Subject: Arc welding robot arm for our frame cells

We build cells that weld steel frames, and we need a six-axis arc welding robot arm for them, about 400 a year. Each arm stands between two stations and must turn at least 150° to either side of its front.

It should reach 2,015 mm from its vertical axis to the wrist centre and carry 8 kg. The load's centre may lie 150 mm beyond the tool flange and 50 mm off its axis. Between welds we want 150°/s on the three large axes and 300°/s on the three small ones. The wire must come back to the same seam within 0.5 mm.

The wrist works between clamps 260 mm apart. Loose torch cables catch on those clamps today, and that is our main cause of stops. The torch cable is 22 mm thick and must stay under 2 m, or 1.2 mm wire feeds badly. Our feeder stands on four M6 feet, 110 x 180 mm apart. Allow 100 N for it.

Our floor plates have four M16 anchors on a 335 mm square and two 12 mm dowels. Tools need a flange with a 45 H7 bore, a 55 h7 spigot and six M4 on a 66 mm circle. Our torch mount is 92 mm across, with a 45 mm pilot and six M5 on a 76 mm circle.

The cabinet gives 400 V. The arm needs IP54 and must meet ISO 10218-1. It mustn't lose its position when the power is off. With feeder and torch it may weigh 330 kg, which is what our floor crane allows.

We aim at a works cost of 15,000 euros without cabinet, feeder and torch. We assume you have the usual robot builder's shop: machining, gear cutting, sheet and plate work, welding, painting and assembly, with foundries, forges, moulders, heat treaters and electronics suppliers within reach.

**Design reasoning**

**What the arm has to hold**

I plan with link masses of 67 kg for the lower arm, 37 kg for the elbow with feeder, 20 kg for forearm and fork, and 4 kg for the wrist with its flange. These are estimates, still to be weighed. With the arm stretched level, J2 holds (67 x 0.39 + 37 x 0.78 + 20 x 1.43 + 4 x 1.88 + 8 x 2.09) x 9.81 = about 1,060 N m. This case sizes the arm.

**Layout: getting the wire to the seam**

1. **Links.** The shoulder is 540 mm up and 190 mm forward, the lower arm 776 mm long. The forearm runs 1,025 mm to the wrist centre, 225 mm above J3. Reach is 190 + 776 + √(225² + 1,025²) = 2,015.4 mm; a lower arm of 775 mm would leave it 0.6 mm short. The 225 mm offset lets the forearm's axis pass clear over the J3 drive, so a cable can run straight along it.

2. **Torch cable inside.** A cable outside the forearm is cheaper, but it swings out with every wrist move and catches the clamps. So J4 and the tool flange are hollow. The flange's 45 mm bore has a bush of 42 mm, which passes the 22 mm cable and a 5 mm sensor lead.

3. **Feeder behind the elbow.** There the torch cable is about 1.5 m long. On the turret it would need at least the lower arm's 776 mm more, about 2.3 m, over the 2 m limit. Behind J3 the feeder also balances part of the forearm.

4. **Cables through J1.** A loop outside the 370 mm column would have to pay out π x 370 x 340/360 = 1,100 mm. Instead a hollow cycloidal reducer takes a tube of 50 mm bore. Eight cables and hoses twist in it. The J1 motor therefore stands beside the axis and drives through 25:85 teeth.

**Iron below, aluminium above**

5. **Lower arm.** It is one-sided, because the reducers bring their own main bearings; a two-sided arm would need a second bearing at each joint. Mid-length it is 166 x 84 mm with 10 mm walls, so I = (84 x 166³ - 64 x 146³)/12 = 15 million mm⁴. With that section throughout, 1,060 N m turns its end by 0.3 mrad in ductile iron, and the wrist sinks by about 0.45 mm. Aluminium would give 2.4 times that.

6. **Elbow, forearm, fork and wrist.** These are aluminium A356. Each kilogram at mid-forearm costs J2 14 N m, and J2 has only about 50 N m to spare.

7. **Castings.** The cost aim and 400 a year decide for sand casting. Die-casting tools for the large housings would have too few pieces to pay for them, and milling hollow housings from solid wastes most of the block. The shapes get 1.5° of draft and 3 mm of stock on most machined faces.

**A wrist that fits between the clamps**

8. **Motors across the fork.** The J5 and J6 motors are 122 mm long. End to end they would make the fork 2 x 122 + 2 x 41 = 326 mm wide. Side by side, 75 mm apart, they allow 228 mm over the covers.

9. **J6 drive.** A motor on the tilting wrist would swing its body and leads among the clamps. So J6 is driven through the J5 axis: belt, 30:1 strain wave gear, spur pair 42:34 and bevel pair 20:50, 60.7:1 in all. The two pairs lie after the reducer, so their play reaches the wire. Cut with 0.08 mm and lapped to 0.02 mm, they give 0.08/25.5/2.5 + 0.02/37.5 = 1.8 mrad, or 0.21 mm at the nozzle's mouth, 119 mm off the axis. That leaves under 0.3 mm for the other five axes and for distortion in hardening, still to be summed. The spurs run as hardened, to save grinding their flanks; if the sum passes 0.5 mm, they must be ground.

**Six drives, three motor sizes**

| Axis | Needs, N m | Gives, rated / peak | Ratio | Speed |
|---|---|---|---|---|
| J1 | no weight, only acceleration | 980 / 2,450 | 125 | 168°/s |
| J2 | 1,060 | 1,110 / 3,000 | 121 | 173°/s |
| J3 | (20 x 0.65 + 4 x 1.10 + 8 x 1.31) x 9.81 = 270 | 410 / 1,020 | 126 | 185°/s |
| J4 | 23 as J5, and about 5 for the fork's offset weight = 28 | 70 / 200 | 83 | 330°/s |
| J5 | 80 x 0.26 + 2 for the wrist = 23 | 28 / 64 | 80 | 360°/s |
| J6 | 80 x 0.05 = 4 | 7.5 / 17 | 60.7 | 590°/s |

J2's motor limits it: 11.5 x 121 at 80% efficiency. At J3, J5 and J6 the reducers set the limit. With the arm level, the J1 reducer's main bearing carries J2's peak plus the arm's weight and thrust 190 mm out: 3,000 + 0.19 x 3,100 = about 3,600 N m, against its 3,920. With the arm raised, sideways thrust 335 mm above the bearing can take this to about 4,100, so the controller must limit J2's acceleration there.

**Ends of travel, leads and power cuts**

10. **Stops.** J1 to J3 have hard stops beyond their ranges. J1's is a tempered pin with an 18 mm shank, which bends in a crash and is then renewed. J3's lower stop is a lug on the elbow, 44 mm long. At 26 mm it would meet its block only on their rounded corners, which would overlap by about 7 mm and could slip past each other; at 44 mm flat faces meet over 15 mm. Its crash test comes first.

11. **Harness.** Above the turret a 40 mm sleeve carries the harness up the outside of the lower arm. Two clamps leave it a free bow at each joint, and a steel guard covers its middle part. The wrist motors' leads pass J4 in a 40 mm guide tube, round the liner of the torch cable.

12. **Position.** The encoders are absolute. A 3.6 V cell on a board in the base keeps them counting. The board comes out on its own hatch, so the cell is changed with the cabinet on.

**How it is made**

- Ductile iron, sand cast and milled: base, turret, motor adapter, lower arm.
- A356, sand cast and milled: elbow, forearm, fork, wrist body, belt and fork covers, junction box.
- Laser-cut sheet and plate: connector plate, lids, motor plates, feeder bracket, stop block. The cable guard is also bent.
- Turned: cable tube, guide tube, pulleys, tool flange, torch adapter, stop pin.
- 16MnCr5, hobbed and case-hardened: J1 pinion and the two spur gears.
- Bought: motors, reducers, belts, bevel pair, bearings, seals, clamps, connectors, feeder and torch.

**Order of assembly and service**

1. Bolt the J1 reducer to the turret, set both on the base, and add cable tube, connectors and J1 motor.
2. Fit the J2 reducer, adapter and motor, then the lower arm.
3. Build elbow, J4 gear and forearm tube on the bench and hang them on the arm.
4. Build the wrist on the bench. Bolt the fork to the forearm, set the wrist in it, and push in the two strain wave gears from outside.
5. Add wrist motors and belts, draw in the leads, close the covers, and fit feeder and torch.

Belts are tightened by sliding the motor plates, 3 mm each way. The large reducers have grease ports, J1's in the turret's bowl and the others outside.

**Check against the brief**

- Reach 2,015 mm: met, 2,015.4 mm.
- Payload 8 kg at the stated centre: torque not shown for J2, whose 5% reserve rests on estimated masses; the links must be weighed, and lightened if they are over. The other axes have a fifth or more in hand. J1's main bearing has 8% with the arm level, by the same masses; with the arm raised it needs the limit on J2's acceleration, which has still to be worked out. The bearings of J2 to J6 are to be tested.
- Turn of 150° each way: met, 170°.
- Speeds: met, 168°/s and 330°/s at the slowest. J6's 590°/s holds with J5 at rest; both can run at 300°/s together.
- Seam within 0.5 mm: to be tested. J6's play alone takes a little over 0.2 mm of it.
- Clamps 260 mm apart: met, 228 mm, with the fork's cheeks parallel to the clamps; J4 can't turn the fork right round between them.
- No loose torch cable at the wrist: missed in part. It runs inside the forearm and the flange, but between them it arches in the open, slightly above the fork's cheeks. Before release the cheeks must be raised beside the arch, within the fork's 228 mm, until they stand above it at every angle of J5; the wrist still swings up between them. Their height has to be worked out, and a trial must show that no clamp gets in from above.
- Torch cable under 2 m: met, about 1.5 m.
- Feeder: met, on M6 feet 110 x 180 mm apart. Its 100 N, 206 mm behind the bracket's screws, stress the 5 mm plate to about 45 N/mm², an eighth of S355's yield.
- Anchors, flange and torch mount: met, 335 mm square, 45/55/66 mm and 92/45/76 mm.
- Dowels: open. The 12 mm holes are 260 mm apart, but the brief gives no spacing; the floor plate's must be asked for.
- 400 V: met, all six motors are rated for it. IP54 and ISO 10218-1: to be tested, the latter after a risk assessment with the cabinet.
- Position kept without power: only while the cell lasts. Its life must be worked out from its capacity and the encoders' current.
- Mass 330 kg: not shown yet, about 298 kg by estimate; the first arm must be weighed with feeder and torch.
- 15,000 euros: not costed; quotes and shop hours must be added up before release. Sand castings, three motor frames and unground gear flanks serve it.

Weak spots still open:

- The sleeve bends tightly at J2 and is a wearing part. Its bend must be checked against what its leads allow, and its life tested.
- With the lower arm far back, the controller must limit J3 to keep the feeder off the turret; this has to be set and proven on the first arm.
- The wrist axes have no hard stops, so the controller needs limits that keep them from overwinding the leads.

The model doesn't have the change due before release yet: it still shows the fork's cheeks lower than the cable's arch.

design.py (build123d, millimetres) builds the pieces and their assembly, and ends with product, the parts list, where each made piece names the folder of its shop programs. Its other words: bodies: what moves as one, the first standing still; joins: how the copies of a body hold; joints: a tree, each at 0 in the pose drawn; couples: gears, screws, belts and cables; cables: drawn only; order: each copy with the way it comes from, and how far; show: about six seconds of the product at work; stands: false if it is held, hung or bolted down; mounted: what a wall, door or bench holds; yearly: how many are made in a year; spec: the ratings, loads, sizes and flows of such a product; drives: what moves each axis; tools: tool points with their payload; unit: two parts of one bought reducer or screw. Part 1 of 5:

FILE: design.py
"""Six-axis arc welding robot with a hollow wrist: 2015 mm reach, 8 kg payload, with wire feeder and torch."""

import math
from dataclasses import dataclass
from functools import cache

from build123d import *


# ---------------------------------------------------------------- axes
SHOULDER_UP, SHOULDER_OUT = 540, 190
ARM_LENGTH, ELBOW_OFFSET, FOREARM_LENGTH, FLANGE_DROP = 776, 225, 1025, 110
ARM_LEAN, FOREARM_RISE, TORCH_TILT = 63, 8, 1

FLOOR = Location()
SHOULDER = Pos(0, -SHOULDER_OUT, SHOULDER_UP)
ARM = SHOULDER * Rot(-ARM_LEAN, 0, 0)
ELBOW = Pos((ARM * Pos(0, 0, ARM_LENGTH)).position) * Rot(-FOREARM_RISE, 0, 0)
FOREARM = ELBOW * Pos(0, 0, ELBOW_OFFSET)
FORK = FOREARM * Pos(0, -FOREARM_LENGTH, 0)
WRIST = Pos(FORK.position) * Rot(-TORCH_TILT, 0, 0)

# ---------------------------------------------------------------- shop sizes
STOCK = 3  # machining stock on castings
DRAFT = math.tan(math.radians(1.5))
LEAD = 0.5  # lead-in chamfer
SLIP = 0.04  # a pilot is so much under its H7 bore
TIGHT = 0.04  # a press fit is so much over it
RING_FIT = 0.012  # a bearing's ring is so tight on its shaft and in its seat
RING_FLOAT = 0.02  # the trunnion of a floating bearing is so much under its ring, g6
MARK_WIDE = 4  # a zero mark takes a gauge of this width
PITCH = {3: 0.5, 4: 0.7, 5: 0.8, 6: 1, 8: 1.25, 10: 1.5, 12: 1.75, 16: 2, 20: 2.5}
CLEAR = {3: 3.4, 4: 4.5, 5: 5.5, 6: 6.6, 8: 9, 10: 11, 12: 13.5, 16: 18}
HEAD = {3: 5.5, 4: 7, 5: 8.5, 6: 10, 8: 13, 10: 16, 12: 18}
COUNTERBORE = {3: 6.5, 4: 8, 5: 10, 6: 11, 8: 15, 10: 18, 12: 20}
WAYS = {"+X": (1, 0, 0), "-X": (-1, 0, 0), "+Y": (0, 1, 0), "-Y": (0, -1, 0), "+Z": (0, 0, 1), "-Z": (0, 0, -1)}
MIDDLE = ((0, 0),)


# ---------------------------------------------------------------- places and plain bodies
def point(way, level, at=(0, 0)):
    """The point at level along the axis of way; at holds the other two coordinates, in the order x, y, z."""
    xyz = list(at)
    xyz.insert("XYZ".index(way[1]), level)
    return Vector(*xyz)


def spot(way, level, at=(0, 0)):
    """That point as a place whose z looks along way."""
    return Plane(point(way, level, at), x_dir=(0, 1, 0) if way[1] == "X" else (1, 0, 0), z_dir=WAYS[way]).location


def polar(r, angle, centre=(0, 0)):
    return centre[0] + r * math.cos(math.radians(angle)), centre[1] + r * math.sin(math.radians(angle))


def ring(d, count, start=0, centre=(0, 0), skip=()):
    return [polar(d / 2, start + 360 * k / count, centre) for k in range(count) if k not in skip]


def groups(d, count, step, start=90, centre=(0, 0)):
    """Three groups of holes on one circle, between the cranks of a cycloidal reducer."""
    return [polar(d / 2, start + 120 * g + step * (k - (count - 1) / 2), centre) for g in range(3) for k in range(count)]


def grid(wide, high, centre=(0, 0)):
    return [(centre[0] + a * wide / 2, centre[1] + b * high / 2) for a, b in ((1, 1), (-1, 1), (-1, -1), (1, -1))]


def moved(points, by):
    return [(a + by[0], b + by[1]) for a, b in points]


def swung(corners, angle, centre=(0, 0)):
    """The corners, turned about the origin and then moved to centre."""
    return [(*polar(a, angle, polar(b, angle + 90, centre)), *radius) for a, b, *radius in corners]


def round_end(centre, r, before, after):
    """Two corners that take an outline counter-clockwise from the point before, round a circle, to the point after."""
    touch = lambda p, way: math.degrees(math.atan2(p[1] - centre[1], p[0] - centre[0]) + way * math.acos(r / math.dist(p[:2], centre)))
    start = touch(before, 1)
    quarter = (touch(after, -1) - start) % 360 / 4
    return [(*polar(r / math.cos(math.radians(quarter)), start + k * quarter, centre), r) for k in (1, 3)]


def outline_edges(axis, level, corners):
    """Lines and arcs square to the axis, through corners (a, b) or (a, b, radius)."""
    tips = [point("+" + axis, level, c[:2]) for c in corners]
    bends = []
    for k, tip in enumerate(tips):
        back, on = (tips[k - 1] - tip).normalized(), (tips[(k + 1) % len(tips)] - tip).normalized()
        radius = corners[k][2] if len(corners[k]) > 2 else 0
        half = math.radians(back.get_angle(on)) / 2
        run = radius / math.tan(half)
        bends.append((tip + back * run, tip + (back + on).normalized() * (radius / math.sin(half) - radius) if radius else None, tip + on * run))
    edges = []
    for (start, mid, end), (following, _, _) in zip(bends, bends[1:] + bends[:1]):
        edges += [Edge.make_three_point_arc(start, mid, end)] if mid is not None else []
        edges += [Edge.make_line(end, following)] if (end - following).length > 1e-4 else []
    return edges


def outline(axis, level, corners):
    return Wire(outline_edges(axis, level, corners))


def inset(corners, by):
    """The same corners with every side moved inward; a negative distance moves them out."""
    turn = math.copysign(1, sum(p[0] * q[1] - q[0] * p[1] for p, q in zip(corners, [*corners[1:], corners[0]])))
    out = []
    for k, c in enumerate(corners):
        u, v = (Vector(*c[:2]) - Vector(*corners[k - 1][:2])).normalized(), (Vector(*corners[(k + 1) % len(corners)][:2]) - Vector(*c[:2])).normalized()
        shift = (Vector(-u.Y, u.X) + Vector(-v.Y, v.X)) * (turn * by / (1 + u.dot(v)))
        radius = max(c[2] - by * math.copysign(1, turn * u.cross(v).Z), 1) if len(c) > 2 and c[2] else 0
        out.append((c[0] + shift.X, c[1] + shift.Y, radius))
    return out


def oblong(a0, a1, b0, b1, r=0):
    return [(a0, b0, r), (a1, b0, r), (a1, b1, r), (a0, b1, r)]


def prism(axis, corners, start, end):
    return Solid.extrude(Face(outline(axis, start, corners)), point("+" + axis, end - start))


def tapered(axis, corners, rows):
    """A body of planes and cones: the outline, moved inward at each level by rows of (level, distance)."""
    rims = [outline_edges(axis, level, inset(corners, by)) for level, by in rows]
    faces = [Face(Wire(rims[0])), Face(Wire(rims[-1]))]
    for a, b in (pair for low, high in zip(rims, rims[1:]) for pair in zip(low, high, strict=True)):
        if a.geom_type == GeomType.LINE:
            faces.append(Face(Wire.make_polygon([a @ 0, a @ 1, b @ 1, b @ 0])))
        elif (b.arc_center - a.arc_center).cross(a.normal()).length < 1e-6:
            faces.append(Face.revolve(Edge.make_line(a @ 0, b @ 0), math.degrees(a.length / a.radius), Axis(a.arc_center, (a @ 0 - a.arc_center).cross(a % 0))))
        else:
            faces.append(Face.make_surface_from_curves(a, b))
    return Solid(Shell(faces)).fix()


def drafted(axis, corners, parting, *ends, edge=0):
    """A prism that is widest at the parting and leans in toward each end; edge breaks the rim of the ends."""
    rows = [(parting, 0)]
    for end in ends:
        lean = abs(end - parting) * DRAFT
        rows += [(end - math.copysign(edge, end - parting), lean), (end, lean + edge)] if edge else [(end, lean)]
    return tapered(axis, corners, sorted(rows))


def lathed(axis, profile, at=(0, 0)):
    """A body of revolution; profile: (radius, level) or (radius, level, corner radius) all round its half section."""
    return spot("+" + axis, 0, at) * Solid.revolve(Face(outline("Y", 0, profile)), 360, Axis.Z)


def rod(axis, d, start, end, at=(0, 0)):
    return spot("+" + axis, min(start, end), at) * Solid.make_cylinder(d / 2, abs(end - start))


def boss(axis, d, parting, *ends, at=(0, 0), edge=0):
    """A drafted round boss, d across at the parting."""
    rim = sorted([(d / 2, parting, 0), *((d / 2 - abs(end - parting) * DRAFT, end, edge) for end in ends)], key=lambda p: p[1])
    return lathed(axis, [(0, rim[0][1]), *rim, (0, rim[-1][1])], at)


def steps(start, rows, lead=LEAD, bore=False):
    """The line of a shaft, or of a bore, from rows of (diameter, end), with a lead-in on every standing edge."""
    line, way = [], 1 if bore else -1
    for k, (d, end) in enumerate(rows):
        for j, z, along in ((k - 1, start, 1), (k + 1, end, -1)):
            drop = way * (rows[j][0] - d) / 2 if 0 <= j < len(rows) else math.inf
            edge = (rows[j][0] / 2, 1) if drop < lead + 0.45 else (d / 2 + way * lead, lead)  # a low step is one gentle slope
            line += [(edge[0], z), (d / 2, z + along * edge[1])][::along] if lead and drop > 0 else [(d / 2, z)]
        start = end
    return [p for k, p in enumerate(line) if k == 0 or p != line[k - 1]]


@dataclass
class Turned:
    """A turned piece along z: outside and bore as rows of (diameter, end), from start. cone: (from, to, diameter) swells a row toward its shoulder."""
    start: float
    outside: list
    bore: list = ()
    lead: float = LEAD
    cone: tuple = ()

    def lines(self):
        outer = steps(self.start, self.outside, self.lead)
        if self.cone:
            start, end, d = self.cone
            k = next(k for k, (_, z) in enumerate(outer) if z == end)
            outer[k:k + 1] = [(outer[k][0], start), (d / 2, end)]
        return outer, steps(self.start, self.bore, self.lead, True) if self.bore else []

    def section(self):
        outer, inner = self.lines()
        return Face(outline("Y", 0, outer + (inner[::-1] or [(0, outer[-1][1]), (0, self.start)])))

    def solid(self):
        return Solid.revolve(self.section(), 360, Axis.Z)


# ---------------------------------------------------------------- machined features
@dataclass
class Facing:
    """A flat face that looks along way: a ring (outside, inside) about at, or a field (a0, a1, b0, b1)."""
    name: str
    way: str
    level: float
    size: tuple
    at: tuple = (0, 0)
    stock: float = STOCK

    def cutters(self):
        far = self.level + int(self.way[0] + "1") * (self.stock + 1)
        if len(self.size) == 4:
            return [prism(self.way[1], oblong(*self.size), self.level, far)]
        return [rod(self.way[1], self.size[0], self.level, far, self.at)]


@dataclass
class Seat:
    """Round, flat-bottomed bores below a face; cored: the hole that is there before; above: metal over the face."""
    name: str
    way: str
    level: float
    d: float
    depth: float
    at: tuple = MIDDLE
    cored: float = 0
    fit: bool = False
    lead: float = LEAD
    above: float = 0

    def cutters(self):
        r, top = self.d / 2, self.above + 0.5
        mouth = [(r, -self.lead), (r + self.lead, 0), (r + self.lead, top)] if self.lead else [(r, top)]
        tool = lathed("Z", [(0, -self.depth), (r, -self.depth), *mouth, (0, top)])
        return [spot(self.way, self.level, p) * tool for p in self.at]


@dataclass
class Spigot:
    """A round pilot whose end lies at level; the face round it is cleared out to the diameter clear."""
    name: str
    way: str
    level: float
    d: float
    depth: float
    clear: float
    at: tuple = (0, 0)

    def cutters(self):
        r = self.d / 2
        return [spot(self.way, self.level, self.at) * lathed("Z", [(r, -self.depth), (self.clear / 2, -self.depth), (self.clear / 2, 1), (r - LEAD, 1), (r - LEAD, 0), (r, -LEAD)])]


@dataclass
class Pocket:
    """A milled pocket with rounded corners."""
    name: str
    way: str
    level: float
    corners: list
    depth: float
    above: float = 0

    def cutters(self):
        sign = int(self.way[0] + "1")
        return [prism(self.way[1], self.corners, self.level - sign * self.depth, self.level + sign * (self.above + 0.5))]


@dataclass
class Notch:
    """A zero mark: a radial slot in a face. At the zero of an axis it stands in line with the one on the next link."""
    name: str
    way: str
    level: float
    radii: tuple
    angle: float
    depth: float
    centre: tuple = (0, 0)
    above: float = 0

    def cutters(self):
        half = MARK_WIDE / 2
        slot = swung(oblong(self.radii[0] - half, self.radii[1] + half, -half, half, half), self.angle, self.centre)
        return Pocket(self.name, self.way, self.level, slot, self.depth, self.above).cutters()


@dataclass
class Holes:
    """Like holes below a face. kind: drill, flat (flat-bottomed), tap (d is the thread) or ream; sunk: a counterbore (diameter, depth)."""
    name: str
    way: str
    level: float
    at: list
    d: float
    depth: float
    kind: str = "drill"
    through: bool = False
    sunk: tuple = ()
    above: float = 0

    @property
    def pilot(self):
        """The drill, and how deep its full diameter goes."""
        if self.kind == "tap":
            return round(self.d - PITCH[self.d] + 0.01, 1), self.depth + (0.5 if self.through else 2.5 * PITCH[self.d])
        return self.d - 0.2 * (self.kind == "ream"), self.depth + (0.5 if self.through else self.kind == "ream")

    def cutters(self):
        (drill, deep), r, top = self.pilot, self.d / 2, self.above + 0.5
        if self.through or self.kind == "flat":
            tip = [(0, -deep), (r, -deep)]
        else:
            tip = [(0, -deep - drill / 2 * math.tan(math.radians(20))), (drill / 2, -deep)]
            tip += [(drill / 2, -self.depth), (r, -self.depth)] if self.kind != "drill" else []
        mouth = [(r, -self.sunk[1]), (self.sunk[0] / 2, -self.sunk[1]), (self.sunk[0] / 2, top)] if self.sunk else [(r, top)]
        tool = lathed("Z", [*tip, *mouth, (0, top)])
        return [spot(self.way, self.level, p) * tool for p in self.at]

    def threads(self):
        return [{"male": False, "d": self.d, "pitch": PITCH[self.d], "from": list(point(self.way, self.level, p)),
                 "to": list(point(self.way, self.level, p) - Vector(WAYS[self.way]) * self.depth)} for p in self.at if self.kind == "tap"]


@dataclass
class Port:
    """A hole that is drilled in a jig from mouth along a direction; tap: its thread and that thread's depth."""
    name: str
    mouth: tuple
    along: tuple
    d: float
    depth: float
    tap: tuple = ()

    def cutters(self):
        wide = [(self.d / 2, -self.tap[1]), (self.tap[0] / 2, -self.tap[1]), (self.tap[0] / 2, 2)] if self.tap else [(self.d / 2, 2)]
        return [self.place() * lathed("Z", [(0, -self.depth - 0.3 * self.d), (self.d / 2, -self.depth), *wide, (0, 2)])]

    def place(self):
        return Plane(self.mouth, z_dir=-Vector(self.along)).location

    def threads(self):
        return [thread(self.tap[0], self.mouth, Vector(self.mouth) + Vector(self.along).normalized() * self.tap[1])] if self.tap else []


def machine(*features):
    """Cuts the features from the part that is being built: faces and seats first, then the holes."""
    for kinds in ((Facing, Spigot, Seat, Pocket), (Notch, Holes, Port)):
        if tools := [tool for f in features if isinstance(f, kinds) for tool in f.cutters()]:
            add(tools, mode=Mode.SUBTRACT, clean=False)


def thread(d, start, end, male=False, pitch=None):
    return {"male": male, "d": d, "pitch": pitch or PITCH[d], "from": list(start), "to": list(end)}


def threads(*features):
    return [t for f in features if isinstance(f, (Holes, Port)) for t in f.threads()]


# ---------------------------------------------------------------- teeth and keys
# The play of a mesh, half of it off each gear. J1's lies before its reducer. J6's two lie after theirs, so they are kept close:
# the bevels are lapped and set by shims; the spurs run as hardened, on fixed centres in aluminium.
J1_BACKLASH, J6_BACKLASH, BEVEL_BACKLASH = 0.12, 0.08, 0.02
KEYS = {12: (4, 1.5), 14: (5, 2), 15: (5, 2), 19: (6, 2.5), 22: (6, 2.5)}  # DIN 6885: width, and height over the shaft


def half_tooth(module, teeth, backlash, r):
    """The angle that half a 20 degree involute tooth takes at radius r, in radians."""
    base = module * teeth / 2 * math.cos(math.radians(20))
    roll = lambda radius: math.tan(angle := math.acos(min(base / radius, 1))) - angle
    return (math.pi / 2 - backlash / 2 / module) / teeth + roll(module * teeth / 2) - roll(r)


def gear_face(module, teeth, backlash, level):
    """A spur gear's outline at a height, with a tooth on +x."""
    pitch = module * teeth / 2
    root, tip = pitch - 1.25 * module, pitch + module
    radii = (root, max(pitch * math.cos(math.radians(20)), pitch - module), pitch, tip)
    at = lambda k, side, r: (*polar(r, 360 * k / teeth + side * math.degrees(half_tooth(module, teeth, backlash, r))), level)
    edges = []
    for k in range(teeth):
        up, down = [at(k, -1, r) for r in radii], [at(k, 1, r) for r in radii[::-1]]
        edges += [Edge.make_line(*up[:2]), Edge.make_three_point_arc(*up[1:]), Edge.make_line(up[-1], down[0]),
                  Edge.make_three_point_arc(*down[:3]), Edge.make_line(*down[2:]), Edge.make_line(down[-1], at(k + 1, -1, root))]
    return Face(Wire(edges))


def cut_teeth(module, teeth, backlash, start, end):
    """Cuts the tooth gaps from the blank that is being built."""
    gaps = Face(Wire.make_circle(module * (teeth / 2 + 3), Plane.XY.offset(start)), [gear_face(module, teeth, backlash, start).outer_wire()])
    add(Solid.extrude(gaps, (0, 0, end - start)), mode=Mode.SUBTRACT, clean=False)


def keyway(d):
    """The broached slot for a shaft of d, toward +x: width, and depth from the axis."""
    return KEYS[d][0], d / 2 + KEYS[d][1] + 0.3


def cut_keyway(d, start, end):
    wide, deep = keyway(d)
    add(prism("Z", oblong(0, deep, -wide / 2, wide / 2), start, end), mode=Mode.SUBTRACT)


def key(d, start, end):
    wide, high = KEYS[d]
    return prism("X", oblong(-wide / 2 + 0.015, wide / 2 - 0.015, start, end, wide / 2 - 0.1), d / 2 - 2, d / 2 + high)


# ---------------------------------------------------------------- standard parts
HEX = {3: 2.5, 4: 3, 5: 4, 6: 5, 8: 6, 10: 8, 12: 10}


@cache
def make_screw(standard, d, length):
    r, tip = d / 2, min(0.12 * d, 0.6)
    shank = [(0, -length), (r - tip, -length), (r, tip - length)]
    top, socket = {"ISO4762": (d, HEX[d]), "ISO7380": (0.55 * d, HEX[d] * 0.8), "ISO4026": (0, d / 2)}[standard]
    head = {"ISO4762": [(r, 0), (HEAD[d] / 2, 0), (HEAD[d] / 2, 0.9 * d), (HEAD[d] / 2 - 0.1 * d, d)],
            "ISO7380": [(r, 0), (0.95 * d, 0), (0.95 * d, 0.08 * d), (0.78 * d, 0.35 * d), (0.42 * d, top)],
            "ISO4026": [(r, 0)]}[standard]
    with BuildPart() as part:
        add(lathed("Z", [*shank, *head, (0, top)]))
        with BuildSketch(Plane.XY.offset(top)):
            RegularPolygon(socket / 2, 6, major_radius=False)
        extrude(amount=-0.45 * d, mode=Mode.SUBTRACT)
    return part.part


@dataclass
class Screws:
    """Like screws, with the places of their bearing faces."""
    d: int
    length: float
    places: list
    standard: str = "ISO4762"
    finish: str = "blackened steel"

    def copies(self):
        return [place * make_screw(self.standard, self.d, self.length) for place in self.places]


def seats(frame, holes):
    """Where the heads bear in these holes."""
    return [frame * spot(holes.way, holes.level, p) * Pos(0, 0, -holes.sunk[1] if holes.sunk else 0) for p in holes.at]


def heads(frame, way, level, points):
    return [frame * spot(way, level, p) for p in points]


@cache
def make_ring(outside, inside, width, lead=0.3):
    """A bearing ring, a washer or a spacer, standing on z = 0."""
    with BuildPart() as part:
        revolve(Turned(0, [(outside, width)], [(inside, width)], lead).section(), Axis.Z)
    return part.part


def make_bearing(bore, outside, width):
    """The inner and the outer ring."""
    split = bore + 0.32 * (outside - bore)
    return make_ring(split, bore, width), make_ring(outside, split + 0.1, width)


@cache
def make_lip_seal(shaft, outside, width):
    """Its back on z = 0; the rubber coat is 0.2 over its seat."""
    r, R = shaft / 2, outside / 2 + 0.1
    with BuildPart() as part:
        add(lathed("Z", [(r + 0.6, 0), (R - 0.3, 0), (R, 0.3), (R, width), (R - 1.2, width), (R - 1.2, 1.2), (r + 1.6, 1.2), (r + 1.3, width - 0.6), (r - 0.15, width - 1.2)]))
    return part.part


@cache
def make_o_ring(bore, cord):
    with BuildPart() as part:
        Torus((bore + cord) / 2, cord / 2)
    return part.part


@cache
def make_dowel(d, length):
    with BuildPart() as part:
        revolve(Turned(0, [(d, length)], lead=0.1 * d).section(), Axis.Z)
    return part.part


DIAMOND_LAND, DIAMOND_FIT = 2, 0.02


@cache
def make_diamond_pin(d):
    """Clocks a piece that a pilot centres. Its round half is pressed in; the other half bears on two lands toward x, and gives a hundredth of d each way along y."""
    flanks = [(d / 2, DIAMOND_LAND / 2), (0, 0.35 * d), (-d / 2, DIAMOND_LAND / 2), (-d / 2, d), (d / 2, d)]
    with BuildPart() as part:
        revolve(Turned(0, [(d + DIAMOND_FIT, d - 1), (d - DIAMOND_FIT, 2 * d)], lead=0.5).section(), Axis.Z)
        add([prism("Z", swung(flanks, turn), d - 1, 2 * d) for turn in (0, 180)], mode=Mode.SUBTRACT)
    return part.part


@dataclass(frozen=True)
class Bulkhead:
    """A fitting with a head on z = 0, a threaded tail toward -z, and a locknut."""
    d: int
    pitch: float
    head: float
    head_long: float
    tail: float
    bore: float
    nut: float

    def threads(self, male):
        return [thread(self.d, (0, 0, 0), (0, 0, -self.tail if male else -self.nut), male, self.pitch)]


def make_bulkhead(b):
    with BuildPart() as part:
        revolve(Turned(-b.tail, [(b.d, 0), (b.head, b.head_long)]).section(), Axis.Z)
        add(rod("Z", b.bore, 2, b.head_long), mode=Mode.SUBTRACT)
    return part.part


def make_locknut(b):
    with BuildPart() as part:
        with BuildSketch():
            RegularPolygon(b.head / 2 - 1, 6, major_radius=False)
            Circle(b.d / 2, mode=Mode.SUBTRACT)
        extrude(amount=-b.nut)
    return part.part


# ---------------------------------------------------------------- servo motors: flange face on z = 0, shaft toward +z, sockets toward -y
@dataclass(frozen=True)
class Motor:
    size: float
    pilot: float
    pilot_high: float
    circle: float
    screw: int
    flange: float
    shaft: int
    shaft_long: float
    stator_end: float
    brake_end: float
    end: float
    end_screw: int

    def holes(self, centre=(0, 0)):
        return ring(self.circle, 4, 45, centre)

    @property
    def shoulder(self):
        """A hub stops here, clear of the pilot's face."""
        return self.pilot_high + 1

    def tapped(self):
        return Holes("shaft end", "+Z", self.shaft_long, MIDDLE, self.end_screw, 2.5 * self.end_screw, "tap")

    def body(self, start, end, size):
        """The frame's square section, with its corners cleared for the screws."""
        near, far = self.circle / 2 / math.sqrt(2) - HEAD[self.screw] / 2 - 1.5, size / 2
        corner = [(far, near - 5, 2), (far - 4, near, 0), (near, near, 4), (near, far - 4, 0), (near - 5, far, 2)]
        turn = lambda c, k: (*[(c[0], c[1]), (-c[1], c[0]), (-c[0], -c[1]), (c[1], -c[0])][k], c[2])
        return prism("Z", [turn(c, k) for k in range(4) for c in corner], -end, -start)


BIG_MOTOR = Motor(130, 110, 6, 145, 8, 14, 22, 55, 158, 188, 218, 8)
ELBOW_MOTOR = Motor(100, 95, 3, 115, 8, 10, 19, 45, 125, 155, 185, 6)
SMALL_MOTOR = Motor(60, 50, 3, 70, 4, 7, 14, 30, 72, 98, 122, 5)
POWER_SOCKET, SIGNAL_SOCKET, SOCKET_LONG = 23, 12, 12  # M23 and M12 round connectors


def socket_places(m):
    """Power on the brake housing's side, signal on the encoder's side; z of each looks out of its socket."""
    return spot("-Y", -m.size / 2 - 4 - SOCKET_LONG, (0, -(m.stator_end + m.brake_end) / 2)), spot("-Y", -0.36 * m.size - 4 - SOCKET_LONG, (0, 10 - m.end))


def socket_thread(place, d):
    return [thread(d, place.position, (place * Pos(0, 0, 2 - SOCKET_LONG)).position, True, 1)]


@cache
def make_motor_stator(m):
    with BuildPart() as part:
        add(prism("Z", oblong(-m.size / 2, m.size / 2, -m.size / 2, m.size / 2, 0.07 * m.size), -m.flange, 0))
        add(m.body(m.flange, m.stator_end, m.size))
        revolve(Turned(-1, [(m.pilot - SLIP, m.pilot_high)]).section(), Axis.Z)
        add([rod("Z", 0.5 * m.size + 1, -m.flange - 8, 8 - m.stator_end), rod("Z", m.shaft + 3.1, m.pilot_high, -m.stator_end)], mode=Mode.SUBTRACT)
        machine(Holes("mounting", "-Z", -m.flange, m.holes(), CLEAR[m.screw], m.flange, through=True))
    return part.part


@cache
def make_motor_brake(m):
    with BuildPart() as part:
        add(m.body(m.stator_end, m.brake_end, m.size - 1))
        if m is SMALL_MOTOR:
            add(prism("Y", oblong(-9, 9, 3 - m.brake_end, -3 - m.stator_end, 2), 1 - m.size / 2, -m.size / 2 - 1.5))
        else:
            add(socket_places(m)[0] * lathed("Z", [(0, 0), (POWER_SOCKET / 2, 0), (POWER_SOCKET / 2, -SOCKET_LONG), (14, -SOCKET_LONG), (14, -SOCKET_LONG - 6), (0, -SOCKET_LONG - 6)]))
            add([rod("Z", HEAD[3], -m.brake_end, -m.brake_end - 3, p) for p in grid(0.6 * m.size + 1, 0.6 * m.size + 1)])  # the heads of its tie screws
        add([rod("Z", 0.6 * m.size + 1, -m.stator_end - 5, -m.stator_end - 11), rod("Z", m.shaft + 3.1, -m.stator_end, -m.brake_end)], mode=Mode.SUBTRACT)
    return part.part


@cache
def make_motor_encoder(m):
    half = 0.36 * m.size + 5 * (m is SMALL_MOTOR)
    with BuildPart() as part:
        with BuildSketch(Plane.XY.offset(-m.brake_end)) as cap:
            Rectangle(2 * half, 2 * half)
            chamfer(cap.vertices(), 0.5 * half)
        extrude(amount=m.brake_end - m.end)
        chamfer(part.edges().group_by(Axis.Z)[0], 2)
        if m is not SMALL_MOTOR:
            add(socket_places(m)[1] * lathed("Z", [(0, 0), (SIGNAL_SOCKET / 2, 0), (SIGNAL_SOCKET / 2, -SOCKET_LONG), (7.5, -SOCKET_LONG), (7.5, -SOCKET_LONG - 6), (0, -SOCKET_LONG - 6)]))
        add(rod("Z", 0.4 * m.size + 2, -m.brake_end, -m.brake_end - 12), mode=Mode.SUBTRACT)
    return part.part


@cache
def make_motor_rotor(m):
    """Encoder disc, brake disc, magnet core and keyed shaft."""
    journal = m.shaft + 3
    rows = [(0.4 * m.size, -m.brake_end - 6), (journal, -m.stator_end - 10.5), (0.6 * m.size, -m.stator_end - 5.5), (journal, 9 - m.stator_end),
            (0.5 * m.size, -m.flange - 9), (journal, m.shoulder), (m.shaft - 0.01, m.shaft_long)]
    with BuildPart() as part:
        revolve(Turned(-m.brake_end - 8, rows, lead=0.3).section(), Axis.Z)
        add(key(m.shaft, m.pilot_high + 4, m.shaft_long - 2))
        machine(m.tapped())
    return part.part


@cache
def make_plug(socket, long):
    """A straight round plug with its coupling nut, on the end of its socket at z = 0."""
    d = socket * 1.45
    with BuildPart() as part:
        revolve(Turned(2 - SOCKET_LONG, [(d, 6), (d - 4, long - 16), (d - 2, long - 8), (0.7 * d, long)]).section(), Axis.Z)
        add(rod("Z", socket, -SOCKET_LONG, 0), mode=Mode.SUBTRACT)
    return part.part


@cache
def make_angle_plug(socket, long):
    """The same with a right-angled back, whose cable leaves toward +y."""
    d = socket * 1.45
    with BuildPart() as part:
        revolve(Turned(2 - SOCKET_LONG, [(d, 4), (d - 4, 1.1 * d)]).section(), Axis.Z)
        add(spot("+Y", 0, (0, 0.65 * d)) * Solid.revolve(Turned(0, [(d - 6, long - 16), (d - 3, long - 8), (0.7 * d, long)]).section(), 360, Axis.Z))
        add(rod("Z", socket, -SOCKET_LONG, 0), mode=Mode.SUBTRACT)
    return part.part


# ---------------------------------------------------------------- cycloidal reducers: output face on z = 0, input toward +z
@dataclass(frozen=True)
class Cycloid:
    output: float
    body: float
    flange: float
    nose: float
    flange_from: float
    flange_to: float
    long: float
    case_circle: float
    case_screw: int
    case_count: int
    output_circle: float
    output_screw: int
    per_group: int
    step: float
    dowel: int
    bore: float
    rings: tuple  # bores of the O-rings on the output face, inside its screws, and on the case's end

    @property
    def pilot_deep(self):
        return self.long - self.flange_to + END_PLAY

    def case_holes(self, centre=(0, 0), skip=()):
        return ring(self.case_circle, self.case_count, 180 / self.case_count, centre, skip)

    def output_holes(self, centre=(0, 0)):
        return groups(self.output_circle, self.per_group, self.step, centre=centre)

    def dowel_at(self, centre=(0, 0)):
        return [polar(self.output_circle / 2, 270, centre)]

    def tapped(self):
        return Holes("output", "-Z", 0, self.output_holes(), self.output_screw, 2 * self.output_screw, "tap")


J1_GEAR = Cycloid(170, 199, 250, 8, 35, 60, 68, 233, 10, 16, 128, 12, 3, 22, 10, 72, (100, 188))
J2_GEAR = Cycloid(160, 186, 221, 11, 20, 42, 88, 204, 10, 12, 124, 10, 4, 20, 10, 30, (100, 170))
J3_GEAR = Cycloid(118, 133, 159, 9, 17, 31, 69, 147, 6, 16, 86, 8, 3, 25, 8, 26, (65, 123))
CORD, SQUEEZED = 3, 2.4
END_PLAY = 0.15  # behind a case, so that it is the flange that seats


def o_ring_recess(way, level, bore, at=MIDDLE, cored=0):
    """Round the mouth of a pilot's bore; the flange squeezes the ring."""
    return Seat("O-ring recess", way, level, bore + 2 * CORD + 2, SQUEEZED, at, cored, lead=0)


def o_ring_groove(bore, face, way):
    r = (bore + CORD) / 2
    return lathed("Z", [(r - 2, face), (r + 2, face), (r + 2, face + way * SQUEEZED), (r - 2, face + way * SQUEEZED)])


@cache
def make_cycloid_case(g):
    outside = [(g.body - SLIP, g.flange_from), (g.flange, g.flange_to), (g.body - SLIP, g.long)]
    with BuildPart() as part:
        revolve(Turned(g.nose, outside, [(g.output + 0.1, g.nose + 10), (g.output + 6.1, g.long - 10), (g.output + 0.1, g.long)]).section(), Axis.Z)
        add(o_ring_groove(g.rings[1], g.long + END_PLAY, -1), mode=Mode.SUBTRACT)
        machine(Holes("case", "-Z", g.flange_from, g.case_holes(), CLEAR[g.case_screw], g.flange_to - g.flange_from, through=True))
    return part.part


@cache
def make_cycloid_carrier(g):
    outside = [(g.output - SLIP, g.nose + 10.05), (g.output + 6, g.long - 10.05), (g.output - SLIP, g.long - 1)]
    with BuildPart() as part:
        revolve(Turned(0, outside, [(g.bore, 39.95), (g.bore + 8.1, 50.05), (g.bore, g.long - 1)] if g is J1_GEAR else [(g.bore, g.long - 1)]).section(), Axis.Z)
        add(o_ring_groove(g.rings[0], 0, 1), mode=Mode.SUBTRACT)
        machine(g.tapped(), Holes("dowel", "-Z", 0, g.dowel_at(), g.dowel + 0.02, g.dowel + 1, "flat"))
    return part.part


def input_gear_hole(m, length):
    return Holes("end screw", "+Z", length, MIDDLE, CLEAR[m.end_screw], length - m.shaft_long, through=True, sunk=(HEAD[m.end_screw] + 1, length - m.shaft_long - 14))


@cache
def make_input_gear(g, m, hub, length):
    """The reducer's input gear, from the motor's flange face at z = 0 along its shaft."""
    with BuildPart() as part:
        revolve(Turned(m.shoulder, [(hub, m.shaft_long + 5), (g.bore - 6, length - 16), (g.bore - 1, length)]).section(), Axis.Z)
        add(rod("Z", m.shaft, 0, m.shaft_long + 1), mode=Mode.SUBTRACT)
        cut_keyway(m.shaft, 0, m.shaft_long + 1)
        machine(input_gear_hole(m, length))
    return part.part


# ---------------------------------------------------------------- harness clamps, DIN 3015-1 groups 5 and 6, on z = 0, bore along y; two halves and cover plate are one body
SLEEVE_D, CLAMP_HIGH, CLAMP_SCREWS = 40, 58, [(-26, 0), (26, 0)]
BUNDLE_D, LOOP_CLAMP_HIGH, LOOP_CLAMP_SCREWS = 50, 66, [(-33, 0), (33, 0)]
CLAMP_WIDE, INSERT_SQUEEZE = 30, 0.8  # the loop clamp grips its cables through a rubber insert, which is so much over the bore


def make_clamp(bore, long, high, screws):
    with BuildPart() as part:
        with BuildSketch():
            RectangleRounded(long, CLAMP_WIDE, 8)
        extrude(amount=high)
        add(rod("Y", bore, -20, 20, (0, high / 2)), mode=Mode.SUBTRACT)
        machine(Holes("screws", "+Z", high, screws, CLEAR[6], high, through=True))
    return part.part


# ---------------------------------------------------------------- base
FOOT, FOOT_HIGH, ANCHORS, BASE_PARTING = 390, 25, 335, 12
COLUMN_D, COLUMN_TOP, BASE_WALL = 370, 226, 13
DECK_UNDER, DECK_TOP, J1_OUT_Z, J1_PAD_Z = 145, 168, 170, 176
NECK_HALF, NECK_TOP, NECK_FACE = 140, 152, 235
NECK_WINDOW = oblong(-116, 116, 36, 128, 12)
PLATE_SCREWS = [(x, z) for x in (-127, 0, 127) for z in (24, 140)]
TUBE_D, TUBE_BORE, TUBE_FLANGE_Z, TUBE_TOP, TUBE_SCREWS = 55, BUNDLE_D, 147, 293, ring(74, 4, 45)
STOP_RADIUS, STOP_LUG_HALF, STOP_LUG_FROM, STOP_LUG_TOP = 152, 10, 118, 190  # the pin meets the lug's milled flanks at 172.8 degrees
LOOP_RADIUS, LOOP_ANGLE, BASE_EARTH_AT = 100, 150, (62, 105)  # under the deck
J1_BOLTS = Holes("J1 carrier screws", "-Z", DECK_UNDER, J1_GEAR.output_holes(), CLEAR[12], J1_OUT_Z - DECK_UNDER + 9, through=True, sunk=(COUNTERBORE[12], 3))
DECK_HOLES = [Port("fixture hole", (x, y, DECK_UNDER), (0, 0, 1), 8.5, 26, (10, 14)) for x, y in ring(290, 4, 45)]  # plugged after milling
FOOT_HOLES = [Port("fixture hole", (x, y, FOOT_HIGH), (0, 0, -1), 8.5, 31) for x, y in grid(360, 200)]
BASE_PORTS = [Port("drain of the well", (*polar(COLUMN_D / 2 - 4, a), DECK_TOP + 3.5), (*polar(-1, a), 0), 8, 22) for a in (60, 120)]
LIFTING_EYES = grid(352, 256)  # for four eye bolts DIN 580 M12 of 340 kg each, with the arm folded
BASE_TAPS = [Holes("lifting threads", "+Z", FOOT_HIGH - 1, LIFTING_EYES, 12, FOOT_HIGH - 1, "tap", True),
             Holes("loop clamp screws", "-Z", DECK_UNDER, [polar(LOOP_RADIUS + a, LOOP_ANGLE) for a, _ in LOOP_CLAMP_SCREWS], 6, 16, "tap"),
             Holes("earth screw", "-Z", DECK_UNDER, [BASE_EARTH_AT], 5, 10, "tap")]
BASE_CUTS = [
    Facing("foot", "-Z", 0, (-FOOT / 2, FOOT / 2, -FOOT / 2, FOOT / 2)),
    Seat("tube flange seat", "-Z", TUBE_FLANGE_Z, 92, 0, lead=0, above=TUBE_FLANGE_Z - DECK_UNDER, cored=48),
    o_ring_recess("-Z", TUBE_FLANGE_Z, TUBE_D, cored=48),
    J1_BOLTS,
    Holes("tube screws", "-Z", TUBE_FLANGE_Z, TUBE_SCREWS, 5, 12, "tap"),
    Seat("reducer pad", "+Z", J1_PAD_Z, 200, 0, lead=0, above=STOCK, cored=160),
    Seat("J1 pilot", "+Z", J1_PAD_Z, J1_GEAR.output, J1_PAD_Z - J1_OUT_Z, cored=48, fit=True, above=STOCK),
    Seat("tube bore", "+Z", J1_OUT_Z, TUBE_D, J1_OUT_Z - TUBE_FLANGE_Z + 1, cored=48, fit=True),
    Holes("J1 dowel", "+Z", J1_OUT_Z, J1_GEAR.dowel_at(), J1_GEAR.dowel, J1_GEAR.dowel - 0.5, "ream"),
    Holes("anchor holes", "+Z", FOOT_HIGH, grid(ANCHORS, ANCHORS), CLEAR[16], FOOT_HIGH - 6, sunk=(34, 2)),
    Holes("eye bolt faces", "+Z", FOOT_HIGH, LIFTING_EYES, 34, 1, "flat"),
    *(Pocket("stop lug flank", "+Z", STOP_LUG_TOP, oblong(side * STOP_LUG_HALF, side * (STOP_LUG_HALF + 22), STOP_RADIUS - 15, STOP_RADIUS + 13, 8), STOP_LUG_TOP - DECK_TOP - STOCK) for side in (1, -1)),
    Notch("J1 zero mark", "+Z", COLUMN_TOP, (174, 184), 270, 5),
    Holes("anchor holes", "-Z", 0, grid(ANCHORS, ANCHORS), CLEAR[16], 8),
    Holes("floor dowels", "-Z", 0, [(-130, -178), (130, -178)], 12, 14, "ream"),
]
NECK_FACING = Facing("connector face", "+Y", NECK_FACE, (-NECK_HALF, NECK_HALF, BASE_PARTING - 1, NECK_TOP + 1), stock=6)
NECK_TAPS = Holes("plate screws", "+Y", NECK_FACE, PLATE_SCREWS, 5, 11, "tap")


@cache
def base_outside():
    with BuildPart() as part:
        add(drafted("Z", oblong(-FOOT / 2, FOOT / 2, -FOOT / 2, FOOT / 2, 28), BASE_PARTING, -STOCK, FOOT_HIGH))
        add(boss("Z", COLUMN_D, BASE_PARTING, COLUMN_TOP, edge=2))
        add(drafted("Z", oblong(-NECK_HALF, NECK_HALF, 100, NECK_FACE + 6, 4), BASE_PARTING, NECK_TOP))
    return part.part


@cache
def base_room():
    """Under and over the deck, with the way to the connector plate."""
    r = COLUMN_D / 2 - BASE_WALL
    with BuildPart() as part:
        add(lathed("Z", [(0, -40), (r - 1.5, -40), (r, BASE_PARTING), (r - 3, DECK_UNDER, 8), (24, DECK_UNDER, 3), (24, J1_PAD_Z + STOCK), (95, J1_PAD_Z + STOCK),
                         (98, DECK_TOP, 3), (r - 4, DECK_TOP, 6), (r - 5, COLUMN_TOP + 40), (0, COLUMN_TOP + 40)]))
        add(prism("Y", NECK_WINDOW, 100, NECK_FACE + 40))
        add(prism("Z", oblong(-STOP_LUG_HALF - STOCK, STOP_LUG_HALF + STOCK, STOP_LUG_FROM, r + 5, 4), DECK_TOP - 5, STOP_LUG_TOP), mode=Mode.SUBTRACT)  # the J1 stop
    return part.part


@cache
def base_casting():
    return base_outside() - base_room()


def make_base():
    with BuildPart() as part:
        add(base_casting())
        machine(*BASE_CUTS, NECK_FACING, NECK_TAPS, *DECK_HOLES, *FOOT_HOLES, *BASE_PORTS, *BASE_TAPS)
    return part.part


CABLE_TUBE = Turned(TUBE_FLANGE_Z - 6, [(90, TUBE_FLANGE_Z), (TUBE_D - SLIP, TUBE_TOP)], [(TUBE_BORE + 4, TUBE_FLANGE_Z - 1), (TUBE_BORE, TUBE_TOP)])
TUBE_HOLES = Holes("flange screws", "-Z", CABLE_TUBE.start, TUBE_SCREWS, CLEAR[5], 6, through=True)


def make_cable_tube():
    with BuildPart() as part:
        revolve(CABLE_TUBE.section(), Axis.Z)
        machine(TUBE_HOLES)
    return part.part


TUBE_WAYS = [(11, (3, 18)), (7, (13, 13)), (11, (17, 0)), (7, (11, -14)), (16, (-14, -6)), (12, (-3, -17)), (16, (-11, 11.5)), (6, (3, 0))]  # each cable, and its place in the tube


def make_tube_bush(d, bore, top):
    """Stretched over the rim of a tube that ends at top, it keeps the twisting cables off that rim."""
    with BuildPart() as part:
        revolve(Turned(top - 5, [(d + 4, top + 3)], [(d - 0.8, top), (bore - 0.5, top + 3)]).section(), Axis.Z)
    return part.part


def make_foot_bush():
    """The same for the cable tube's foot, in its counterbore."""
    start, (seat, end) = CABLE_TUBE.start, CABLE_TUBE.bore[0]
    with BuildPart() as part:
        revolve(Turned(start - 3, [(seat + 6, start), (seat + 0.2, end)], [(TUBE_BORE - 0.5, end)]).section(), Axis.Z)
    return part.part


def make_cable_insert(rows, ways, head=3):
    """A rubber body with a hole for each cable; its head ends on z = 0."""
    with BuildPart() as part:
        revolve(Turned(-head, rows, lead=0).section(), Axis.Z)
        add([rod("Z", d + 0.2, -head, rows[-1][1], at) for d, at in ways], mode=Mode.SUBTRACT)
    return part.part


# The connector plate lies in x and y, its inner face on z = 0
PLATE = spot("+Y", NECK_FACE) * Rot(0, 0, 180)
PLATE_THICK, PLATE_SIZE = 5, oblong(-135, 135, 15, 149, 6)
SOCKETS = [(-68, 106), (-68, 58)]  # power and signal
SOCKET_WINDOW, SOCKET_SCREWS = (60, 35), grid(83, 32)  # cut-out and holes of a size 10B bulkhead housing
BOARD_AT, BOARD_SIZE, BOARD_HOLES, BOARD_LIFT = (22, 82), (68, 76), grid(58, 66), 8
HATCH, HATCH_WINDOW, HATCH_SCREWS = oblong(-19, 71, 31, 133, 5), (72, 80), grid(76, 91, (26, 82))  # the board comes out on it, with all plugs in and the cabinet on
HATCH_THICK, GASKET_THICK = 4, 2
HATCH_Z = PLATE_THICK + GASKET_THICK
EARTH_AT, BOARD_PLUG_AT, HOLDER_X, HOLDER_PEGS = (100, 76), (-24, -14), 14, 16.95
CURRENT_SOCKET, CURRENT_AT = Bulkhead(20, 1.5, 31, 22, 24, 13, 8), (90, 107)  # EN 60974-12, 13 mm pin
GAS_UNION, GAS_AT = Bulkhead(14, 1, 19, 12, 18, 6, 4), (90, 52)


def connector_plate_face():
    with BuildSketch() as sketch:
        add(Face(outline("Z", 0, PLATE_SIZE)))
        for d, places in ((CLEAR[5], PLATE_SCREWS), (CURRENT_SOCKET.d + 0.5, [CURRENT_AT]), (GAS_UNION.d + 0.5, [GAS_AT])):
            with Locations(*places):
                Circle(d / 2, mode=Mode.SUBTRACT)
        with Locations(*SOCKETS):
            RectangleRounded(*SOCKET_WINDOW, 3, mode=Mode.SUBTRACT)
        with Locations(BOARD_AT):
            RectangleRounded(*HATCH_WINDOW, 3, mode=Mode.SUBTRACT)
    return sketch.face()


PLATE_TAPS = [Holes("socket screws", "+Z", PLATE_THICK, [p for at in SOCKETS for p in moved(SOCKET_SCREWS, at)], 4, PLATE_THICK, "tap", True),
              Holes("hatch screws", "+Z", PLATE_THICK, HATCH_SCREWS, 4, PLATE_THICK, "tap", True),
              Holes("earth screw", "+Z", PLATE_THICK, [EARTH_AT], 5, PLATE_THICK, "tap", True)]


def make_connector_plate():
    with BuildPart() as part:
        extrude(connector_plate_face(), PLATE_THICK, dir=(0, 0, 1))
        machine(*PLATE_TAPS)
    return part.part


HATCH_TAPS = Holes("board screws", "+Z", HATCH_THICK, moved(BOARD_HOLES, BOARD_AT), 3, HATCH_THICK, "tap", True)


def hatch_face():
    return plate_face(HATCH, (CLEAR[4], HATCH_SCREWS))


def make_hatch():
    with BuildPart() as part:
        extrude(hatch_face(), HATCH_THICK, dir=(0, 0, 1))
        machine(HATCH_TAPS)
    return part.part


def hatch_gasket_face():
    with BuildSketch() as sketch:
        add(hatch_face())
        with Locations(BOARD_AT):
            RectangleRounded(*HATCH_WINDOW, 3, mode=Mode.SUBTRACT)
    return sketch.face()


def make_hatch_gasket():
    with BuildPart() as part:
        extrude(hatch_gasket_face(), GASKET_THICK, dir=(0, 0, 1))
    return part.part


def make_earth_lug():
    """A ring terminal on z = 0, its barrel toward +x."""
    with BuildPart() as part:
        add([prism("Z", oblong(-5, 9, -5, 5, 4), 0, 1), rod("X", 5, 7, 16, (0, 2.6))])
        add(rod("Z", 5.3, 0, 1), mode=Mode.SUBTRACT)
    return part.part


def make_base_socket(columns, rows):
    """On the plate's outer face at z = 0; its contacts are drawn alike"""
    with BuildPart() as part:
        with BuildSketch():
            RectangleRounded(93, 43.5, 5)
        extrude(amount=4)
        with BuildSketch():
            RectangleRounded(73, 43, 5)
        extrude(amount=28)
        with BuildSketch():
            RectangleRounded(SOCKET_WINDOW[0] - 1, SOCKET_WINDOW[1] - 1, 3)
        extrude(amount=-14)
        with BuildSketch(Plane.XY.offset(28)):
            RectangleRounded(65, 33, 3)
            with GridLocations(54 / columns, 27 / rows, columns, rows):
                Circle(0.8, mode=Mode.SUBTRACT)
            with Locations((30, 14)):
                Rectangle(6, 6, mode=Mode.SUBTRACT)  # the key
        extrude(amount=-14, mode=Mode.SUBTRACT)
        machine(Holes("screws", "+Z", 4, SOCKET_SCREWS, CLEAR[4], 4, through=True))
    return part.part


BOARD_THICK = 1.6
STANDOFF_TAP = Holes("thread", "+Z", BOARD_LIFT, MIDDLE, 3, 5.5, "tap")


def make_standoff():
    with BuildPart() as part:
        with BuildSketch():
            RegularPolygon(2.75, 6, major_radius=False)
        extrude(amount=BOARD_LIFT)
        add(rod("Z", 3, 0, -4))
        machine(STANDOFF_TAP)
    return part.part


def make_backup_board():
    with BuildPart() as part:
        with BuildSketch():
            Rectangle(*BOARD_SIZE)
            with Locations(*BOARD_HOLES):
                Circle(1.6, mode=Mode.SUBTRACT)
            with Locations((HOLDER_X, HOLDER_PEGS / 2), (HOLDER_X, -HOLDER_PEGS / 2)):
                Circle(1.6, mode=Mode.SUBTRACT)
        extrude(amount=BOARD_THICK)
    return part.part


# ---------------------------------------------------------------- turret
SKIRT_Z, TURRET_FLOOR, TURRET_UNDER, TURRET_WALL, SKIRT_CHAMFER = J1_OUT_Z + J1_GEAR.flange_to, 276, 260, 13, 1
J2_AT = (-SHOULDER_OUT, SHOULDER_UP)
SHOULDER_D, BOSS_FAR, BOSS_NEAR, ADAPTER_X, J2_MOTOR_X, J2_OUT_X = 238, -60, 65, 38, 92, -80
J1_MODULE, J1_PINION_TEETH, J1_WHEEL_TEETH, J1_MOTOR_ANGLE = 2, 25, 85, 107.5
J1_MOTOR_AT, J1_MOTOR_Z = polar(J1_MODULE * (J1_PINION_TEETH + J1_WHEEL_TEETH) / 2, J1_MOTOR_ANGLE), 302
J1_CASE_HOLES = J1_GEAR.case_holes(skip=(4, 5))
GEAR_ROOF, J1_BEARING = 264, (70, 90, 10)  # the centre gear's upper bearing
TUBE_SEAL_Z = GEAR_ROOF + J1_BEARING[2] + 1.5
COLLAR_TOP, COLLAR_BORE = 312, 61  # the collar in which the harness is clamped to the turret
J2_LUG, J2_BACK_STOP = oblong(14, 44, 128, 152, 5), 95  # the lower arm's lug, and the lean at which it meets the turret's ear
J2_EAR, J2_EAR_ROOT = oblong(J2_LUG[1][0], 68, 124, 154, 4), [(J2_LUG[1][0], 95), (J2_LUG[1][0], 154, 4), (68, 154, 4), (100, 50)]  # as the arm sees them there
TURRET_REAR = [(195, 0), (172, 118), (105, 240), (0, 285), (-105, 240), (-172, 118), (-195, 0), (-180, -75)]
TURRET_FRONT = {  # z: the outline's front, from the far side to the near side
    SKIRT_Z: [(-130, -145), (-62, -185), (0, -195), (45, -190), (80, -178), (130, -145), (180, -75)],
    TURRET_FLOOR: [(-130, -145), (-62, -186), (0, -196), (45, -191), (80, -178), (130, -145), (180, -75)],
    330: [(-130, -151), (-62, -200), (0, -208), (45, -202), (79, -185), (129, -144), (179, -74)],
    380: [(-130, -165), (-62, -222), (0, -230), (45, -224), (76, -202), (125, -141), (177, -73)],
    430: [(-130, -186), (-62, -249), (0, -256), (45, -251), (72, -227), (117, -138), (174, -72)],
    480: [(-130, -208), (-62, -275), (0, -281), (45, -276), (69, -252), (110, -138), (172, -72)]}
TURRET_RIM = [(-320, 480), (-240, 440, 60), (-190, 426, 60), (-105, 384, 120), (0, 362, 200), (320, 328)]  # the near wall's top, in y and z
CROSS_WALL_Y, CROSS_WALL_Z = -92, (270, 480)  # it joins web and far wall, and carries the boss over its whole length

TURRET_WEB, WEB_X = [(-130, 270), (175, 270), (150, 352, 20), (70, 440, 10), (CROSS_WALL_Y, 453, 15), (CROSS_WALL_Y, CROSS_WALL_Z[1]), (-130, CROSS_WALL_Z[1])], (52, 64)
WEB_WAY, WEB_WAY_D = (-4, 356), 44
TURRET_WINDOW, WINDOW_JAMB = [(-167, 329, 5), (-126, 305, 5), (-126, 279, 5), (-167, 281, 5)], oblong(-190, -160, 281, 325)
SHELF_Z, CLAMP_AT, CLAMP_TURN = 286, (-140, -96), -22
CLAMP_HOLES = [polar(a, CLAMP_TURN, CLAMP_AT) for a, _ in CLAMP_SCREWS]
ADAPTER_PILOT, ADAPTER_SCREWS = 148, ring(196, 8, 22.5)
J2_PORTS = [Port("J2 grease port", (20, *polar(SHOULDER_D / 2, a, J2_AT)), (0, *polar(-1, a)), 8.5, 48, (10, 14)) for a in (148, 0)]  # inlet and outlet
J1_PORTS = [Port("J1 grease port", (x, y, TURRET_FLOOR), (0, 0, -1), 8.5, 20, (10, 16)) for x, y in ((-62, -30), (30, -62))]
TURRET_TOOLING = [Port("drain hole", (x, y, TURRET_FLOOR), (0, 0, -1), 8, 20) for x, y in ((150, 40), (-150, 10), (70, 215), (-70, 215))]
TURRET_CUTS = [
    Seat("flange face", "-Z", SKIRT_Z, 262, 0, lead=0, above=STOCK, cored=180),
    Seat("J1 case pilot", "-Z", SKIRT_Z, J1_GEAR.body, J1_GEAR.pilot_deep, cored=180, fit=True),
    Seat("centre gear bearing", "-Z", GEAR_ROOF, J1_BEARING[1] - RING_FIT, J1_BEARING[2], cored=80, fit=True),
    Seat("inner ring relief", "-Z", GEAR_ROOF + J1_BEARING[2], 82, TUBE_SEAL_Z - GEAR_ROOF - J1_BEARING[2], cored=50, lead=0, above=STOCK),
    Seat("tube seal", "-Z", TUBE_SEAL_Z, 72, 8, cored=50, fit=True),
    Holes("J1 case screws", "-Z", SKIRT_Z, J1_CASE_HOLES, 10, 23, "tap"),
    Seat("stop pin pad", "-Z", SKIRT_Z + 2, 40, 2, [(0, -STOP_RADIUS)], lead=0),
    Holes("stop pin", "-Z", SKIRT_Z + 4, [(0, -STOP_RADIUS)], 20, 29, "tap"),
    Notch("J1 zero mark", "-Z", SKIRT_Z + 2, (199, 207), 270, 6),
    Seat("collar bore", "+Z", COLLAR_TOP, COLLAR_BORE, COLLAR_TOP - TUBE_SEAL_Z - 7, cored=50, lead=0),
    Pocket("J1 motor pad", "+Z", J1_MOTOR_Z, oblong(J1_MOTOR_AT[0] - 67, J1_MOTOR_AT[0] + 67, J1_MOTOR_AT[1] - 67, J1_MOTOR_AT[1] + 67, 12), 0, COLLAR_TOP - J1_MOTOR_Z),
    o_ring_recess("+Z", J1_MOTOR_Z, BIG_MOTOR.pilot, [J1_MOTOR_AT]),
    Seat("J1 motor pilot", "+Z", J1_MOTOR_Z - SQUEEZED, BIG_MOTOR.pilot, BIG_MOTOR.pilot_high + 1 - SQUEEZED, [J1_MOTOR_AT], fit=True),
    Seat("pinion room", "+Z", J1_MOTOR_Z - BIG_MOTOR.pilot_high - 1, 60, 53.5, [J1_MOTOR_AT], lead=0),
    Holes("end screw room", "+Z", J1_MOTOR_Z - BIG_MOTOR.pilot_high - 54.5, [J1_MOTOR_AT], 17, 4, "flat"),
    Holes("J1 motor screws", "+Z", J1_MOTOR_Z, BIG_MOTOR.holes(J1_MOTOR_AT), 8, 18, "tap"),
    Seat("clamp pad", "+Z", SHELF_Z, 84, 0, [CLAMP_AT], lead=0, above=STOCK),
    Holes("clamp screws", "+Z", SHELF_Z, CLAMP_HOLES, 6, 15, "tap"),
    Seat("J2 flange room", "-X", BOSS_FAR, J2_GEAR.flange + 1, J2_OUT_X + J2_GEAR.flange_to - BOSS_FAR, [J2_AT], cored=214),
    Seat("J2 flange face", "-X", J2_OUT_X + J2_GEAR.flange_to, J2_GEAR.flange + 1, 0, [J2_AT], cored=178, lead=0, above=STOCK),
    Seat("J2 case pilot", "-X", J2_OUT_X + J2_GEAR.flange_to, J2_GEAR.body, J2_GEAR.pilot_deep, [J2_AT], cored=178, fit=True),
    Seat("adapter pilot", "-X", J2_OUT_X + J2_GEAR.long, ADAPTER_PILOT, ADAPTER_X - J2_OUT_X - J2_GEAR.long, [J2_AT], cored=140, fit=True, lead=0),  # in one set-up with the case's
    Holes("J2 case screws", "-X", J2_OUT_X + J2_GEAR.flange_to, J2_GEAR.case_holes(J2_AT), 10, 21, "tap"),
    Notch("J2 zero mark", "-X", BOSS_FAR, (114.5, 123), 0, 6, J2_AT),
    Seat("adapter room", "+X", BOSS_NEAR, 218, BOSS_NEAR - ADAPTER_X, [J2_AT], cored=210, lead=0, above=24),
    Seat("adapter face", "+X", ADAPTER_X, 218, 0, [J2_AT], cored=140, lead=0, above=STOCK),
    o_ring_recess("+X", ADAPTER_X, ADAPTER_PILOT, [J2_AT], cored=140),
    Holes("adapter screws", "+X", ADAPTER_X, moved(ADAPTER_SCREWS, J2_AT), 8, 18, "tap"),
]


def turret_section(z, wall=0, lift=0):
    """The wall's outline at height z, as five curves."""
    points = [Vector(x, y, z + lift) for x, y, _ in inset(TURRET_FRONT[z] + TURRET_REAR, wall)]
    curve = Edge.make_spline(points[8:] + points[:8], periodic=True, parameters=list(range(len(points) + 1)))
    return Wire([curve.trim(k / 5, (k + 1) / 5) for k in range(5)])


def turret_shell():
    """The skirt's lower edge is cast with a chamfer."""
    bevel = Solid.make_loft([turret_section(SKIRT_Z, SKIRT_CHAMFER - lift, lift) for lift in (-1, 3)], ruled=True)
    return Solid.make_loft([turret_section(z) for z in TURRET_FRONT]) - (prism("Z", oblong(-300, 300, -300, 300), SKIRT_Z - 0.5, SKIRT_Z + 2.5) - bevel)


def turret_boss():
    return boss("X", SHOULDER_D, 0, BOSS_FAR, BOSS_NEAR, at=J2_AT, edge=3)


@cache
def turret_open():
    """What is open above the turret: the bowl, all over its rim, and the window."""
    bowl = Solid.make_loft([turret_section(z, TURRET_WALL, 3 * (z > 450)) for z in list(TURRET_FRONT)[1:]])
    far_wall = prism("X", oblong(-320, CROSS_WALL_Y, 200, 600), BOSS_FAR - 4, BOSS_FAR + TURRET_WALL)
    return [bowl - far_wall, prism("X", [*TURRET_RIM, (320, 520), (-320, 520)], BOSS_NEAR - 0.5, 230),
            prism("X", [(-96, 521), (-96, 392), (-40, 345), (321, 329), (321, 521)], BOSS_FAR - 5, BOSS_NEAR + 1),
            prism("X", [(-322, SHELF_Z), (-20, SHELF_Z, 60), (60, 335, 60), (322, 325), (322, 522), (-322, 522)], -230, BOSS_FAR + 1), prism("X", TURRET_WINDOW, 68, 200),
            prism("X", WINDOW_JAMB, 94, 200)]


def turret_under():
    """The room under the floor: the gear chamber, and the recess inside the skirt."""
    with BuildPart() as part:
        extrude(Face(turret_section(SKIRT_Z, TURRET_WALL, -10)), TURRET_UNDER - SKIRT_Z + 10, dir=(0, 0, 1))
        add([rod("Z", 256, SKIRT_Z - STOCK, 270), rod("Z", 84, SKIRT_Z + 2, 270, J1_MOTOR_AT), prism("Z", oblong(-24, 24, -190, -110), SKIRT_Z + 2, 270)], mode=Mode.SUBTRACT)
        add(lathed("Z", [(0, 200), (91, 200), (91, GEAR_ROOF, 3), (41, GEAR_ROOF), (41, GEAR_ROOF + J1_BEARING[2] - STOCK), (25, GEAR_ROOF + J1_BEARING[2] - STOCK), (25, TURRET_FLOOR + 1), (0, TURRET_FLOOR + 1)]))
    return part.part


def turret_fittings():
    """What stands in the bowl: web, cross wall, motor pad, clamp pad and collar; the two J2 stops; and the rib over the J1 stop."""
    return [prism("X", TURRET_WEB, *WEB_X) - rod("X", WEB_WAY_D, 0, 100, WEB_WAY), prism("X", oblong(CROSS_WALL_Y - TURRET_WALL, CROSS_WALL_Y, *CROSS_WALL_Z), BOSS_FAR + 1, WEB_X[0]),
            prism("Z", oblong(J1_MOTOR_AT[0] - 66, J1_MOTOR_AT[0] + 66, J1_MOTOR_AT[1] - 66, J1_MOTOR_AT[1] + 66, 12), 270, J1_MOTOR_Z + STOCK),
            rod("Z", 78, 262, SHELF_Z + STOCK, CLAMP_AT), lathed("Z", [(25, 274), (56, 274), (56, 286, 3), (41, 286, 4), (40, COLLAR_TOP, 2), (25, COLLAR_TOP)]),
            prism("X", oblong(-238, -212, 391, 414, 4), -86, BOSS_FAR + 5),
            prism("X", swung(J2_EAR_ROOT, -J2_BACK_STOP, J2_AT), BOSS_FAR, BOSS_FAR + 30), prism("X", swung(J2_EAR, -J2_BACK_STOP, J2_AT), -86, BOSS_FAR),
            prism("Z", oblong(-13, 13, -203, -190, 3), SKIRT_Z + 2, 312)]


def turret_bore():
    flange, end = J2_OUT_X + J2_GEAR.flange_to, J2_OUT_X + J2_GEAR.long
    return lathed("X", [(0, BOSS_FAR - 35), (107, BOSS_FAR - 35), (107, flange - STOCK), (89, flange - STOCK), (89, end - STOCK), (70, end - STOCK),
                        (70, ADAPTER_X + STOCK), (105, ADAPTER_X + STOCK), (105, BOSS_NEAR + 35), (0, BOSS_NEAR + 35)], J2_AT)
